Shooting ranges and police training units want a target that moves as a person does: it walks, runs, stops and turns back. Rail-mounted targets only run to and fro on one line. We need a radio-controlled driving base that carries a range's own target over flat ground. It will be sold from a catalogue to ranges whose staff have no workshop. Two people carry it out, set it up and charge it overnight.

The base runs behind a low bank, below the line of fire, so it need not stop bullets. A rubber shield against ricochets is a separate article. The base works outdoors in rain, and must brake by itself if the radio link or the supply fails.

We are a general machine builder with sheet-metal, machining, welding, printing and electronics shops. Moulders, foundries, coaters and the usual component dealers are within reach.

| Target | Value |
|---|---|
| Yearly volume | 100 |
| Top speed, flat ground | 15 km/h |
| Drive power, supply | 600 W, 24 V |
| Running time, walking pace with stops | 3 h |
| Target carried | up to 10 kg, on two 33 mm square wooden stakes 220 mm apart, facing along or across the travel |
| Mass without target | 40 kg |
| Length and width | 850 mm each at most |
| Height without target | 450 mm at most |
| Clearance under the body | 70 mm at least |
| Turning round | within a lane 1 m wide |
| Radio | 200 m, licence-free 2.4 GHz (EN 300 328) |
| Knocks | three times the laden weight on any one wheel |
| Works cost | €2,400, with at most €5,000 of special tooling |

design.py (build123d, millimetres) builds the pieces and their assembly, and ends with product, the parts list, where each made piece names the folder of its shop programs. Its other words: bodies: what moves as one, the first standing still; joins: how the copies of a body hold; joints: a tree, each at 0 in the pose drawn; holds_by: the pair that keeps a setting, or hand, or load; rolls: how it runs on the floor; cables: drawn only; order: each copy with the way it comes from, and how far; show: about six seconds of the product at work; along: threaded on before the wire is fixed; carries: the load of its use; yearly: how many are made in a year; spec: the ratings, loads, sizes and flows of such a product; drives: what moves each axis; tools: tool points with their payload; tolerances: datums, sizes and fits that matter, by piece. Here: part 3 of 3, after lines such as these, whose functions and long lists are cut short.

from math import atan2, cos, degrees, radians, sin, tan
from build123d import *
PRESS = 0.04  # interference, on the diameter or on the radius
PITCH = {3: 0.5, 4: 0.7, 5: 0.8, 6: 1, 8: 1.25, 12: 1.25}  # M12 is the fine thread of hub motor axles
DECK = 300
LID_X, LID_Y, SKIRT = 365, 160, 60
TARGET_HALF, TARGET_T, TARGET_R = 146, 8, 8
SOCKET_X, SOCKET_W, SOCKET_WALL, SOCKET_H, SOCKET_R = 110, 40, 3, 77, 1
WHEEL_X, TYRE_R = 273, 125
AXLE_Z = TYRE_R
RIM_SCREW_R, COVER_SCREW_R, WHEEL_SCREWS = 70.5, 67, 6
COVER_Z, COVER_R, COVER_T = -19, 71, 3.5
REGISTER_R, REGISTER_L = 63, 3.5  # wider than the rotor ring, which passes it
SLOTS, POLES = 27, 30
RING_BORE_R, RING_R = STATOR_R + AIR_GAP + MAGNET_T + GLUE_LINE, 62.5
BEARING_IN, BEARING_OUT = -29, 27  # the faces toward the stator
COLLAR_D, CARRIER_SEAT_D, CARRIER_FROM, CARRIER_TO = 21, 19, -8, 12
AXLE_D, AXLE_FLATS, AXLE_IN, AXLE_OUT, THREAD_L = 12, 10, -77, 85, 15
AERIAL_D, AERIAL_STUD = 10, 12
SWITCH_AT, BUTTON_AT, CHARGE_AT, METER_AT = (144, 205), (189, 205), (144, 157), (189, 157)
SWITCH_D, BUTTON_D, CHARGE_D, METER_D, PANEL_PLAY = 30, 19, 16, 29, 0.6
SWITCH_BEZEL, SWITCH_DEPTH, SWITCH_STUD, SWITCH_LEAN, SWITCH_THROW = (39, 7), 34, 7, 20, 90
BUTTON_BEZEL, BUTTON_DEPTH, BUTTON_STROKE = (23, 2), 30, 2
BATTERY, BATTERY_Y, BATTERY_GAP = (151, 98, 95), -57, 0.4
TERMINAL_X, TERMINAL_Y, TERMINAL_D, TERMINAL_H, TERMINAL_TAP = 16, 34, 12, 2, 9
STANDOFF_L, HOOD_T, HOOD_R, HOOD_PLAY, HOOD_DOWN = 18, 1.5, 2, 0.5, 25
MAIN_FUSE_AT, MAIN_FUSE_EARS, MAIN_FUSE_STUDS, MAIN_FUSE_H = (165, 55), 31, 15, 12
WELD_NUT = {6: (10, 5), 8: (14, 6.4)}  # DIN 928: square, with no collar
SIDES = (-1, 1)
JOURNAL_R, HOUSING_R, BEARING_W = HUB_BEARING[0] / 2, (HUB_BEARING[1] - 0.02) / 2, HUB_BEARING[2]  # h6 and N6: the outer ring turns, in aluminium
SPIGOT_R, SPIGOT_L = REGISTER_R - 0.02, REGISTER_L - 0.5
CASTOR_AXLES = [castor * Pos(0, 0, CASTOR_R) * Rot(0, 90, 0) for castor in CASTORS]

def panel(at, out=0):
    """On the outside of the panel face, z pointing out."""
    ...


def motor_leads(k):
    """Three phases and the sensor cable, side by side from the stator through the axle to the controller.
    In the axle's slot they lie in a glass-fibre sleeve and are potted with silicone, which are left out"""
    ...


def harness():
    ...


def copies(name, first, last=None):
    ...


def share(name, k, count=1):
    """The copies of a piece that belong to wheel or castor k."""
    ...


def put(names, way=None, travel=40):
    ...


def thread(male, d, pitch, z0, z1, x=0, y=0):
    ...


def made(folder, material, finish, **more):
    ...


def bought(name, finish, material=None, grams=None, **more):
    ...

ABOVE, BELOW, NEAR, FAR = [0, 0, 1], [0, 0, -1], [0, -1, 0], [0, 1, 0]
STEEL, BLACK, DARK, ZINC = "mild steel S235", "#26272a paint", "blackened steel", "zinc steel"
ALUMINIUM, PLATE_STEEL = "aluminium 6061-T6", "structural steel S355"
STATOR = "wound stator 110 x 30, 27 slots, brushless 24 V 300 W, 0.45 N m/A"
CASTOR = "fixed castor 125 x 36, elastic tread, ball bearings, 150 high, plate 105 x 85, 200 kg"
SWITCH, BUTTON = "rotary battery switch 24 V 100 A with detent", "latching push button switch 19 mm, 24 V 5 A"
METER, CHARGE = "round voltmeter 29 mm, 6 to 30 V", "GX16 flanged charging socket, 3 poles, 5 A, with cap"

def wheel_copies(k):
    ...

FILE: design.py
def wheel_joins(k):
    n, inboard, outboard = k + 1, 2 * k + 1, 2 * k + 2
    return [
        [f"Key-{n}", f"Axle-{n}", "press"], [f"Cable bush-{n}", f"Axle-{n}", "press"], [f"Stator carrier-{n}", f"Axle-{n}", "press"], [f"Motor stator-{n}", f"Stator carrier-{n}", "press"],
        *[[sensor, f"Hall encoder board-{n}", "solder"] for sensor in share("Hall sensor", k, 3)],
        *[[sensor, f"Motor stator-{n}", "glue"] for sensor in share("Hall sensor", k, 3)],
        # The inner rings are a close sliding fit, with their end play between the two shoulders
        *[[ring, f"Axle-{n}", "press"] for ring in share("Hub bearing inner", k, 2)],
        [f"Hub bearing outer-{inboard}", f"Motor cover-{n}", "press"], [f"Hub bearing outer-{outboard}", f"Rotor shell-{n}", "press"],
        [f"Lip seal-{inboard}", f"Motor cover-{n}", "press"], [f"Lip seal-{outboard}", f"Rotor shell-{n}", "press"],
        [f"Rotor ring-{n}", f"Rotor shell-{n}", "press"], *[[one, f"Rotor ring-{n}", "glue"] for one in share("Rotor magnet", k, POLES)],
        # The air in the tube holds tube and tyre to the rim, and the cap is screwed on the valve
        [f"Tyre-{n}", f"Rotor shell-{n}", "press"], [f"Inner tube-{n}", f"Tyre-{n}", "press"], [f"Valve cap-{n}", f"Inner tube-{n}", "press"],
    ]


def wheel_steps(k):
    """Builds one motor wheel aside, lifts it into its slots, tightens the nut, and then draws up the cap.
    Axle and cover go on with the seal seats still open, so that a sleeve backs each inner ring and the balls bear no pressing force;
    the greased seals follow from outside, over a thimble that covers the axle's thread and flats.
    The leads are drawn through the axle and its bush before they get their plugs, and the cover goes on with liquid sealant"""
    n, inboard, outboard = k + 1, 2 * k + 1, 2 * k + 2
    out, inward = [SIDES[k], 0, 0], [-SIDES[k], 0, 0]
    magnets = share("Rotor magnet", k, POLES)
    return [
        {"group": f"stator {n}", "steps": [
            put(f"Stator carrier-{n}"), put([f"Motor stator-{n}", f"Stator winding-{n}"], inward, 60), put(share("Hall sensor", k, 3), inward), put(share("Hall spacer", k, 2), inward),
            put(f"Hall encoder board-{n}", inward), put(share("Hall screw, thread lock", k, 2), inward)]},
        {"group": f"axle {n}", "steps": [put(f"Axle-{n}"), put(f"Key-{n}", BELOW), put(f"@stator {n}", out, 130)]},
        {"group": f"cover {n}", "steps": [put(f"Motor cover-{n}"), put([f"Hub bearing outer-{inboard}", f"Hub bearing inner-{inboard}"], out)]},
        {"group": f"tyre {n}", "steps": [put(f"Tyre-{n}"), {"put": [f"Inner tube-{n}"], "in_place": "threaded"}]},  # the tube is tucked in flat, and pumped up once the rim is shut
        {"group": f"motor wheel {n}", "steps": [
            put(f"Rotor shell-{n}"), put([f"Hub bearing outer-{outboard}", f"Hub bearing inner-{outboard}"], inward, 80),
            put(f"Rotor ring-{n}", inward, 60), put(magnets[::2], inward, 60), put(magnets[1::2], inward, 60), put(f"@axle {n}", inward, 130), put(f"@cover {n}", inward, 80),
            put(share("Cover screw, thread lock", k, WHEEL_SCREWS), inward), put(f"Lip seal-{inboard}", inward, 50), put(f"Lip seal-{outboard}", out, 50), put(f"@tyre {n}", out, 90),
            put(f"Rim half-{n}", out, 90), put(share("Rim screw, thread lock", k, WHEEL_SCREWS), out), put(f"Valve cap-{n}", out, 20),
            put(f"Thrust washer-{n}", out), put(f"Cable bush-{n}", inward)]},
        put(f"Axle saddle-{n}", inward), put(share("Saddle bolt, thread lock", k, 2), inward),
        put(f"@motor wheel {n}", BELOW, 200), put(f"Lock washer-{n}", out), put(f"Axle nut-{n}", out), put(f"Axle cap-{n}", BELOW), put(share("Cap screw, thread lock", k, 2), BELOW, 60),
    ]


def castor_steps(k):
    n, out = k + 1, [0, SIDES[k], 0]
    return [
        {"group": f"castor {n}", "steps": [
            put(f"Castor bracket-{n}"), put([f"Castor fork-{n}", f"Castor wheel-{n}", f"Castor tread-{n}"], BELOW), put(share("Castor bolt, thread lock", k, 4), ABOVE), put(share("Castor nut", k, 4), BELOW, 20)]},
        put(f"@castor {n}", out), put(share("Bracket bolt, thread lock", k, 4), out),
    ]


PLUGS = ["Power plug-1", *copies("Phase plug", 1, 2), *copies("Hall plug", 1, 2), "Receiver plug-1", "Coil plug-1", "Panel plug-1"]
WALL_NUTS = [copies("Weld nut", 14, 15), copies("Weld nut", 16, 17)]
GROMMETS = [[f"Grommet-{n}", f"Blind grommet-{n}"] for n in (1, 2)]
WHEEL_NAMES, CASTOR_NAMES = ("left wheel", "right wheel"), ("near", "far")

product = {
    "name": "Robotic shooting target base, two-wheel drive",
    "yearly": 100,
    "pieces": {
        "Hull": made("hull", STEEL, BLACK),
        "Wheel wall": made("wheel_wall", STEEL, BLACK),
        "End wall": made("end_wall", STEEL, BLACK),
        "Axle plate": made("axle_plate", PLATE_STEEL, BLACK),
        "Backing plate": made("backing_plate", PLATE_STEEL, BLACK),
        "Battery rail": made("battery_rail", STEEL, BLACK),
        "Axle saddle": made("axle_saddle", ALUMINIUM, "aluminium"),
        "Axle cap": made("axle_cap", ALUMINIUM, "aluminium"),
        "Lid": made("lid", STEEL, BLACK),
        "Lid seal": made("lid_seal", "foam", "dark grey foam"),
        "Target plate": made("target_plate", "aluminium 5052-H32", BLACK),
        "Target socket": made("target_socket", "aluminium 6063-T6", BLACK),
        "Centre disc": made("centre_disc", "stainless steel 303", "stainless steel"),
        "Castor bracket": made("castor_bracket", PLATE_STEEL, BLACK),
        "Nameplate": made("nameplate", "aluminium 5052-H32", "#3a3835 paint"),
        "Axle": made("axle", "alloy steel 42CrMo4", DARK, threads=[thread(True, AXLE_D, PITCH[12], AXLE_OUT, AXLE_OUT - THREAD_L)]),
        "Stator carrier": made("stator_carrier", ALUMINIUM, "aluminium"),
        "Rotor shell": made("rotor_shell", ALUMINIUM, "aluminium"),
        "Rotor ring": made("rotor_ring", STEEL, ZINC),
        "Motor cover": made("motor_cover", ALUMINIUM, "black paint"),
        "Rim half": made("rim_half", ALUMINIUM, "aluminium"),
        "Hall encoder board": made("hall_board", "FR4", "green plastic"),
        "Controller board": made("controller_board", "FR4", "green plastic"),
        "Controller base": made("controller_base", ALUMINIUM, "aluminium"),
        "Controller hood": made("controller_hood", "aluminium 5052-H32", "aluminium"),
        "Battery pad": made("battery_pad", "rubber EPDM", "black rubber"),
        "Clamp pad": made("clamp_pad", "foam", "dark grey foam"),
        "Battery post": made("battery_post", ALUMINIUM, "aluminium"),
        "Battery clamp": made("battery_clamp", STEEL, BLACK),

        "Motor stator": bought(STATOR, "steel", "electrical steel M400-50A", 900),
        "Stator winding": bought(STATOR, "copper", "copper", 420),
        "Rotor magnet": bought("neodymium arc magnet N38SH 12 x 3 x 30", "nickel", "neodymium", 8),
        "Hall sensor": bought("Hall latch SS41F, TO-92S", "black plastic", "epoxy", 0.1),
        "Hall spacer": bought("spacer sleeve 3.2 x 5 x 8", "brass", "brass C360", 0.8),
        "Key": bought("parallel key DIN 6885 A 6 x 6 x 14", "steel", "steel C45", 3.6),
        "Hub bearing inner": bought("BEARING 6202", "steel"),  # 6202-2RS C3: balls and seals are drawn as part of the outer ring
        "Hub bearing outer": bought("BEARING 6202", "steel"),
        "Lip seal": bought("radial shaft seal 15 x 28 x 5", "black rubber", "rubber NBR", 4),
        "Tyre": bought("pneumatic scooter tyre 10 x 2.5", "#2c2c2d rubber", "rubber NR", 600),
        "Inner tube": bought("inner tube 10 x 2.5 with 90 degree Schrader valve", "black rubber", "rubber", 110),
        "Valve cap": bought("valve cap", "black plastic", "PP", 0.5),
        "Thrust washer": bought("hardened hub motor washer for 12 mm axles with 10 mm flats", DARK, "steel C45", 4),
        "Cable bush": bought("ribbed push-in bush for an 8.5 mm hole", "black plastic", "PA6", 0.2),  # its ribs are left out
        "Lock washer": bought("wedge lock washer M12", ZINC, "steel C45", 2.5),
        "Castor fork": bought(CASTOR, "#1c1c1f paint", STEEL, 520),
        "Castor wheel": bought(CASTOR, "black plastic", "PA6", 170),
        "Castor tread": bought(CASTOR, "#5b9be0 rubber", "rubber NR", 170),
        "Handle": bought("bow handle 172 x 28 x 45, M8 holes 150 apart", "#232427 plastic", "PA6-GF30", 75),
        "Main switch": bought(SWITCH, "#d8343c plastic", "PA6-GF30", 70, threads=[thread(True, SWITCH_D, 1.5, 0, -12)]),
        "Switch knob": bought(SWITCH, "#e6e0e0 plastic", "PA6-GF30", 6),
        "Switch nut": bought("panel nut M30 x 1.5", "black plastic", "PA6-GF30", 3, threads=[thread(False, SWITCH_D, 1.5, 0, 4)]),
        "Power button": bought(BUTTON, "stainless steel", "stainless steel 304", 20, threads=[thread(True, BUTTON_D, 1, 0, -12)]),
        "Button plunger": bought(BUTTON, "#d9d9d4 plastic", "stainless steel 304", 4),
        "Button nut": bought("panel nut M19 x 1", "nickel", "brass C360", 4, threads=[thread(False, BUTTON_D, 1, 0, 4)]),
        "Charge socket": bought(CHARGE, "black paint", "zinc", 18),
        "Charge socket cap": bought(CHARGE, "black rubber", "rubber EPDM", 2),
        "Voltmeter": bought(METER, "#7d7672 plastic", "PC", 18, threads=[thread(True, METER_D, 1.5, 0, -12)]),
        "Voltmeter display": bought(METER, "#8a5a3c plastic", "PC", 2),
        "Voltmeter nut": bought("panel nut M29 x 1.5", "black plastic", "PA6-GF30", 3, threads=[thread(False, METER_D, 1.5, 0, 4)]),
        "Battery": bought("AGM lead battery 12 V 14 Ah, 151 x 98 x 95, M5 insert terminals", "#3c3f44 plastic", "ABS", 4100,
                          threads=[thread(False, 5, PITCH[5], BATTERY[2] + TERMINAL_H, BATTERY[2] + TERMINAL_H - TERMINAL_TAP, TERMINAL_X, s * TERMINAL_Y) for s in SIDES]),
        "Ring lug": bought("tinned tube lug 6 mm2, M5", "nickel", "copper", 3),
        "Coil receptacle": bought("insulated crimp receptacle 6.3, 0.5 to 1.5 mm2", "red plastic", "brass C260", 1),
        "Power receptacle": bought("insulated crimp receptacle 9.5, 4 to 6 mm2", "yellow plastic", "brass C260", 3),
        "Relay": bought("power relay 24 V 70 A with bracket", "black plastic", "PBT-GF30", 45),

        "Main fuse holder": bought("MIDI fuse holder with M5 studs", "black plastic", "PA6-GF30", 30, threads=[thread(True, 5, PITCH[5], MAIN_FUSE_H, MAIN_FUSE_H + 10, s * MAIN_FUSE_STUDS) for s in SIDES]),
        "Main fuse": bought("MIDI fuse 40 A 32 V", "green plastic", "copper", 4),
        "Blade fuse holder": bought("blade fuse holder, screw-down", "black plastic", "PA6-GF30", 9),
        "Charge fuse": bought("blade fuse 5 A 32 V", "orange plastic", "PA6", 1.5),
        "Key fuse": bought("blade fuse 2 A 32 V", "grey plastic", "PA6", 1.5),
        "Motor lead holder": bought("self-adhesive stand-off cable holder for 8 mm", "black plastic", "PA6", 2),
        "Harness holder": bought("self-adhesive cable holder for 10 mm", "black plastic", "PA6", 1),
        "Grommet": bought("grommet 3 x 8 for 2 mm sheet", "black rubber", "rubber EPDM", 0.5),
        "Blind grommet": bought("blind grommet 8 for 2 mm sheet", "black rubber", "rubber EPDM", 0.5),
        "Receiver": bought("radio receiver 2.4 GHz, 6 channels, 5 V, two aerial sockets, with failsafe", "#30343c plastic", "ABS", 15),
        "Receiver tape": bought("self-adhesive hook-and-loop tape", "black fabric", "fabric", 1),
        "Aerial": bought("stud-mount dome antenna 2.4 GHz, 44 x 42", "#55565a plastic", "ASA", 45, threads=[thread(True, AERIAL_D, 1, 0, -AERIAL_STUD)]),
        "Aerial nut": bought("panel nut M10 x 1", "nickel", "brass C360", 3, threads=[thread(False, AERIAL_D, 1, 0, 4)]),
        "Thermal pad": bought("thermal gap pad 16 x 64 x 1, 3 W/mK", "#8fa3b8 rubber", "silicone", 3),
        "Standoff": bought("hexagon standoff M3 x 18, male and female", "brass", "brass C360", 3.5, threads=[thread(True, 3, PITCH[3], 0, -8), thread(False, 3, PITCH[3], STANDOFF_L, STANDOFF_L - 7)]),
        # Each connector is a socket on the board and a plug on its cable, drawn mated as one piece
        "Power plug": bought("XT60 connector pair, 60 A", "yellow plastic", "PA6", 7),
        "Phase plug": bought("MR60 connector pair, 3 poles, 30 A", "yellow plastic", "PA6", 9),
        "Hall plug": bought("JST XH connector pair, 5 poles", "white plastic", "PA6", 1),
        "Receiver plug": bought("JST XH connector pair, 4 poles", "white plastic", "PA6", 1),
        "Coil plug": bought("JST XH connector pair, 2 poles", "white plastic", "PA6", 0.5),
        "Panel plug": bought("JST XH connector pair, 6 poles", "white plastic", "PA6", 1),

        "Socket weld bead": bought("TIG filler rod AlMg5, laid as a 4 mm fillet", BLACK, "aluminium 5052-H32", 4),
        "Weld nut": bought("square weld nut DIN 928 M8", BLACK, STEEL, 6, threads=[thread(False, 8, PITCH[8], 0, WELD_NUT[8][1])]),
        "Corner weld nut": bought("square weld nut DIN 928 M6", BLACK, STEEL, 3, threads=[thread(False, 6, PITCH[6], 0, WELD_NUT[6][1])]),
        "Corner screw, thread lock": bought("ISO10642 M6x16", DARK),  # its thread lock, and the centre screw's, also keeps rain out of the bay
        "Handle screw, thread lock": bought("ISO4762 M8x35", DARK),
        "Centre screw, thread lock": bought("ISO10642 M8x20", "stainless steel"),
        "Hall screw, thread lock": bought("ISO4762 M3x16", ZINC),
        "Cover screw, thread lock": bought("ISO4762 M4x12", DARK),
        "Rim screw, thread lock": bought("ISO4762 M5x30", ZINC),
        "Axle nut": bought("ISO4032 M12x1.25", DARK),  # with this fine thread it is sold as DIN 934
        "Bracket bolt, thread lock": bought("ISO4017 M8x25", DARK),
        "Castor bolt, thread lock": bought("ISO4017 M8x20", DARK),
        "Castor nut": bought("ISO4032 M8", DARK),
        "Saddle bolt, thread lock": bought("ISO4017 M8x30", ZINC),
        "Cap screw, thread lock": bought("ISO4762 M6x45", ZINC),
        "Stake screw": bought("ISO7380 M6x50", DARK),
        "Stake nut": bought("ISO7040 M6", DARK),
        "Terminal screw, nylon patch": bought("ISO7380 M5x8", "stainless steel"),
        "Nameplate screw": bought("ISO7380 M3x8", DARK),
        "Flange screw": bought("ISO7380 M3x10", "stainless steel"),
        "Panel lock nut": bought("ISO10511 M3", ZINC),
        "Post screw, thread lock": bought("ISO7380 M6x12", ZINC),
        "Controller screw, thread lock": bought("ISO7380 M4x8", ZINC),
        "Hood screw, thread lock": bought("ISO7380 M3x6", ZINC),
        "Terminal nut": bought("ISO7040 M5", ZINC),
        "Floor screw": bought("ISO7380 M4x12", ZINC),
        "Floor lock nut": bought("ISO10511 M4", ZINC),
    },
    "bodies": {
        "frame": ["Hull-1"],
        **{name: wheel_copies(k) for k, name in enumerate(WHEEL_NAMES)},
        **{f"{name} castor wheel": share("Castor wheel", k) + share("Castor tread", k) for k, name in enumerate(CASTOR_NAMES)},
        "switch knob": ["Switch knob-1"],
        "button plunger": ["Button plunger-1"],
    },
    "joins": [
        # MIG on the hull, unbroken round the wheel walls and stitched elsewhere; projection welds under the nuts; TIG round the sockets
        *[[one, "Hull-1", "weld"] for name in ("Wheel wall", "End wall", "Backing plate", "Battery rail") for one in copies(name, 1, 2)],
        *[[f"Axle plate-{n}", f"End wall-{n}", "weld"] for n in (1, 2)],
        *[[nut, f"Wheel wall-{k + 1}", "weld"] for k in range(2) for nut in WALL_NUTS[k]],
        *[[nut, f"Backing plate-{k + 1}", "weld"] for k in range(2) for nut in share("Weld nut", k, 4)],
        *[[nut, f"End wall-{k + 1}", "weld"] for k in range(2) for nut in share("Weld nut", k + 4, 2)],
        ["Weld nut-13", "Lid-1", "weld"],
        *[[one, "Target plate-1", "weld"] for one in copies("Target socket", 1, 2) + copies("Socket weld bead", 1, 2)],
        *[[nut, "Lid-1", "weld"] for nut in copies("Corner weld nut", 1, 4)],
        ["Lid seal-1", "Lid-1", "glue"],
        *wheel_joins(0), *wheel_joins(1),
        *[[f"Castor tread-{n}", f"Castor wheel-{n}", "glue"] for n in (1, 2)],  # vulcanised on by the castor's maker
        *[[one, f"Wheel wall-{k + 1}", "snap"] for k in range(2) for one in GROMMETS[k]],
        ["Battery pad-1", "Hull-1", "glue"], ["Battery pad-2", "Hull-1", "glue"], ["Clamp pad-1", "Battery clamp-1", "glue"],
        # Receptacles and blade fuses are pushed home and held by their sprung contacts, and pull off by hand
        *[[one, "Relay-1", "press"] for one in copies("Coil receptacle", 1, 2) + copies("Power receptacle", 1, 2)],
        ["Charge fuse-1", "Blade fuse holder-1", "press"], ["Key fuse-1", "Blade fuse holder-2", "press"],
        *[[one, "Hull-1", "glue"] for one in copies("Motor lead holder", 1, 2)],
        *[[one, wall, "glue"] for k, wall in enumerate(("Wheel wall-2", "Wheel wall-1", "Hull-1")) for one in share("Harness holder", k, 2)],
        *[[plug, "Controller board-1", "solder"] for plug in PLUGS],  # only the socket halves are soldered
        *[[one, "Controller base-1", "glue"] for one in copies("Thermal pad", 1, 2)],  # tacky, and squeezed under the board
        ["Receiver tape-1", "Hull-1", "glue"], ["Receiver-1", "Receiver tape-1", "glue"],  # the tape's two halves part by hand
    ],
    "joints": [
        *[{"name": name, "type": "hinge", "on": "frame", "moves": name, "at": [s * WHEEL_X, 0, AXLE_Z], "axis": [-1, 0, 0]} for s, name in zip(SIDES, WHEEL_NAMES)],
        *[{"name": f"{name} castor wheel", "type": "hinge", "on": "frame", "moves": f"{name} castor wheel", "at": list(at.position), "axis": [-1, 0, 0]} for at, name in zip(CASTOR_AXLES, CASTOR_NAMES)],
        {"name": "main switch", "type": "hinge", "on": "frame", "moves": "switch knob", "at": list(panel(SWITCH_AT).position), "axis": [0, 1, 0], "range": [0, SWITCH_THROW], "holds_by": ["Main switch-1", "Switch knob-1"]},
        {"name": "power button", "type": "slide", "on": "frame", "moves": "button plunger", "at": list(panel(BUTTON_AT).position), "axis": [0, 1, 0], "range": [0, BUTTON_STROKE], "holds_by": ["Power button-1", "Button plunger-1"]},
    ],
    # Rated: 300 W a wheel at 15 km/h. Peak: the controller's limit of 28 A, an estimate; it ramps starts and stops to 2.5 m/s2, which the tyres hold.
    "drives": [{"joint": name, "by": [f"Motor stator-{k + 1}", f"Rotor ring-{k + 1}"], "rated": 9, "peak": 12.6, "speed": 1910, "brake": False} for k, name in enumerate(WHEEL_NAMES)],
    "tools": [{"on": "Target plate-1", "at": [0, 0, DECK + TARGET_T], "payload_kg": 10}],
    "carries": [{"on": ["Target plate-1"], "newtons": 100}],
    # It steers and spins by the difference in its wheels' speeds: the castor that is down bears about 20 N and scrubs sideways.
    # It rocks onto the far castor when it speeds up toward the near one
    "rolls": {"along": [0, 1, 0], "wheels": [["left wheel", "Tyre-1"], ["right wheel", "Tyre-2"], ["near castor wheel", "Castor tread-1"]]},
    "cables": motor_leads(0) + motor_leads(1) + harness(),
    "order": [
        # Hull, lid and target plate are each welded and then coated before anything is screwed to them
        put("Hull-1"), put(copies("Battery rail", 1, 2), ABOVE, 220),
        *[step for k in range(2) for step in (
            {"group": f"backing plate {k + 1}", "steps": [put(f"Backing plate-{k + 1}"), put(share("Weld nut", k, 4), [0, -SIDES[k], 0])]},
            put(f"@backing plate {k + 1}", [0, -SIDES[k], 0]))],
        *[step for k in range(2) for step in (
            {"group": f"wheel wall {k + 1}", "steps": [put(f"Wheel wall-{k + 1}"), put(WALL_NUTS[k], [SIDES[k], 0, 0])]},
            put(f"@wheel wall {k + 1}", [SIDES[k], 0, 0], 160),
            {"group": f"end wall {k + 1}", "steps": [put(f"End wall-{k + 1}"), put(f"Axle plate-{k + 1}", BELOW, 60), put(share("Weld nut", k + 4, 2), BELOW)]},
            put(f"@end wall {k + 1}", [SIDES[k], 0, 0], 100))],
        put(copies("Aerial", 1, 2), NEAR), put(copies("Aerial nut", 1, 2), FAR, 20),
        put("Nameplate-1", NEAR), put(copies("Nameplate screw", 1, 4), NEAR), put(["Charge socket-1", "Charge socket cap-1"], NEAR), put(copies("Flange screw", 1, 2), NEAR), put(copies("Panel lock nut", 1, 6), FAR, 60),
        put(["Main switch-1", "Switch knob-1"], NEAR, 60), put("Switch nut-1", FAR, 60), put(["Power button-1", "Button plunger-1"], NEAR, 60), put("Button nut-1", FAR, 60),
        put(["Voltmeter-1", "Voltmeter display-1"], NEAR, 60), put("Voltmeter nut-1", FAR, 60),
        *[put(GROMMETS[k], [-SIDES[k], 0, 0], 20) for k in range(2)],
        *wheel_steps(0), *wheel_steps(1), *castor_steps(0), *castor_steps(1),
        {"group": "board", "steps": [put("Controller board-1"), put(PLUGS, ABOVE)]},
        {"group": "controller", "steps": [
            put("Controller base-1"), put(copies("Thermal pad", 1, 2), ABOVE), put("@board", ABOVE), put(copies("Standoff", 1, 6), ABOVE), put("Controller hood-1", ABOVE), put(copies("Hood screw, thread lock", 1, 6), ABOVE)]},
        put("@controller", ABOVE, 220), put(copies("Controller screw, thread lock", 1, 4), BELOW),
        put(["Relay-1", "Main fuse holder-1", *copies("Blade fuse holder", 1, 2)], ABOVE, 220), put(copies("Floor screw", 1, 5), BELOW), put(copies("Floor lock nut", 1, 5), ABOVE),
        put(copies("Motor lead holder", 1, 2), ABOVE, 220), *[put(share("Harness holder", k, 2), way) for k, way in enumerate(([-1, 0, 0], [1, 0, 0], FAR))],
        put("Receiver tape-1", ABOVE, 220), put("Receiver-1", ABOVE, 220),
        put(copies("Battery post", 1, 2), ABOVE, 220), put(copies("Post screw, thread lock", 1, 2), BELOW), put(copies("Battery pad", 1, 2), ABOVE, 220), put(copies("Battery", 1, 2), ABOVE, 220),
        {"group": "battery clamp", "steps": [put("Battery clamp-1"), put("Clamp pad-1", BELOW)]},
        put("@battery clamp", ABOVE, 120), put(copies("Post screw, thread lock", 3, 4), ABOVE), put(copies("Coil receptacle", 1, 2) + copies("Power receptacle", 1, 2), ABOVE),
        put(copies("Ring lug", 1, 4), ABOVE), put(copies("Terminal screw, nylon patch", 1, 4), ABOVE),
        put(["Main fuse-1", "Charge fuse-1", "Key fuse-1"], ABOVE), put(copies("Terminal nut", 1, 2), ABOVE),
        {"group": "target plate", "steps": [put("Target plate-1"), put(copies("Target socket", 1, 2), ABOVE), put(copies("Socket weld bead", 1, 2), ABOVE, 90)]},  # the beads are laid by the torch
        {"group": "lid", "steps": [
            put("Lid-1"), put("Weld nut-13", BELOW), put(copies("Corner weld nut", 1, 4), BELOW), put("Lid seal-1", BELOW, 80), put("@target plate", ABOVE), put("Centre disc-1", ABOVE),
            put("Centre screw, thread lock-1", ABOVE), put(copies("Corner screw, thread lock", 1, 4), ABOVE), put(copies("Stake screw", 1, 2), NEAR, 60), put(copies("Stake nut", 1, 2), FAR)]},
        put("@lid", ABOVE, 80), put(copies("Handle", 1, 2), ABOVE), put(copies("Handle screw, thread lock", 1, 4), ABOVE, 60),
    ],
    "tolerances": {
        "Axle": {"features": [{"at": [JOURNAL_R, 0, BEARING_OUT + 5], "size": "h6", "ra": 0.4}, {"at": [JOURNAL_R, 0, BEARING_IN - 5], "size": "h6", "ra": 0.4},
                              {"at": [(CARRIER_SEAT_D + PRESS) / 2, 0, 0], "size": "js6"}]},
        "Stator carrier": {"features": [{"at": [CARRIER_SEAT_D / 2, 0, 0], "size": "JS7"}]},
        "Rotor shell": {"features": [{"at": [HOUSING_R, 0, BEARING_OUT + 5], "size": "JS6"}, {"at": [RING_R, 0, 0], "size": "JS7"}, {"at": [REGISTER_R, 0, COVER_Z + 2], "size": "H7"}]},
        "Motor cover": {"features": [{"at": [HOUSING_R, 0, BEARING_IN - 5], "size": "JS6"}, {"at": [SPIGOT_R, 0, COVER_Z + 1], "size": "h7"}]},
    },
    "show": [
        {"move": {"main switch": SWITCH_THROW}, "seconds": 0.4},
        {"move": {"power button": BUTTON_STROKE}, "seconds": 0.2},
        {"move": {"roll": 700}, "seconds": 1.5},
        {"move": {"roll": 300}, "seconds": 0.9},
        {"move": {"roll": -500}, "seconds": 1.6},
        {"move": {"roll": 0}, "seconds": 1.1},
        {"move": {"power button": 0, "main switch": 0}, "seconds": 0.3},
    ],
    "spec": {"grams": 40000, "volts": 24, "watts": 600, "run_hours": 3, "size": [2 * LID_X, None, DECK + TARGET_T + SOCKET_H], "use": "vehicle, outdoor", "rpm": 320},
}
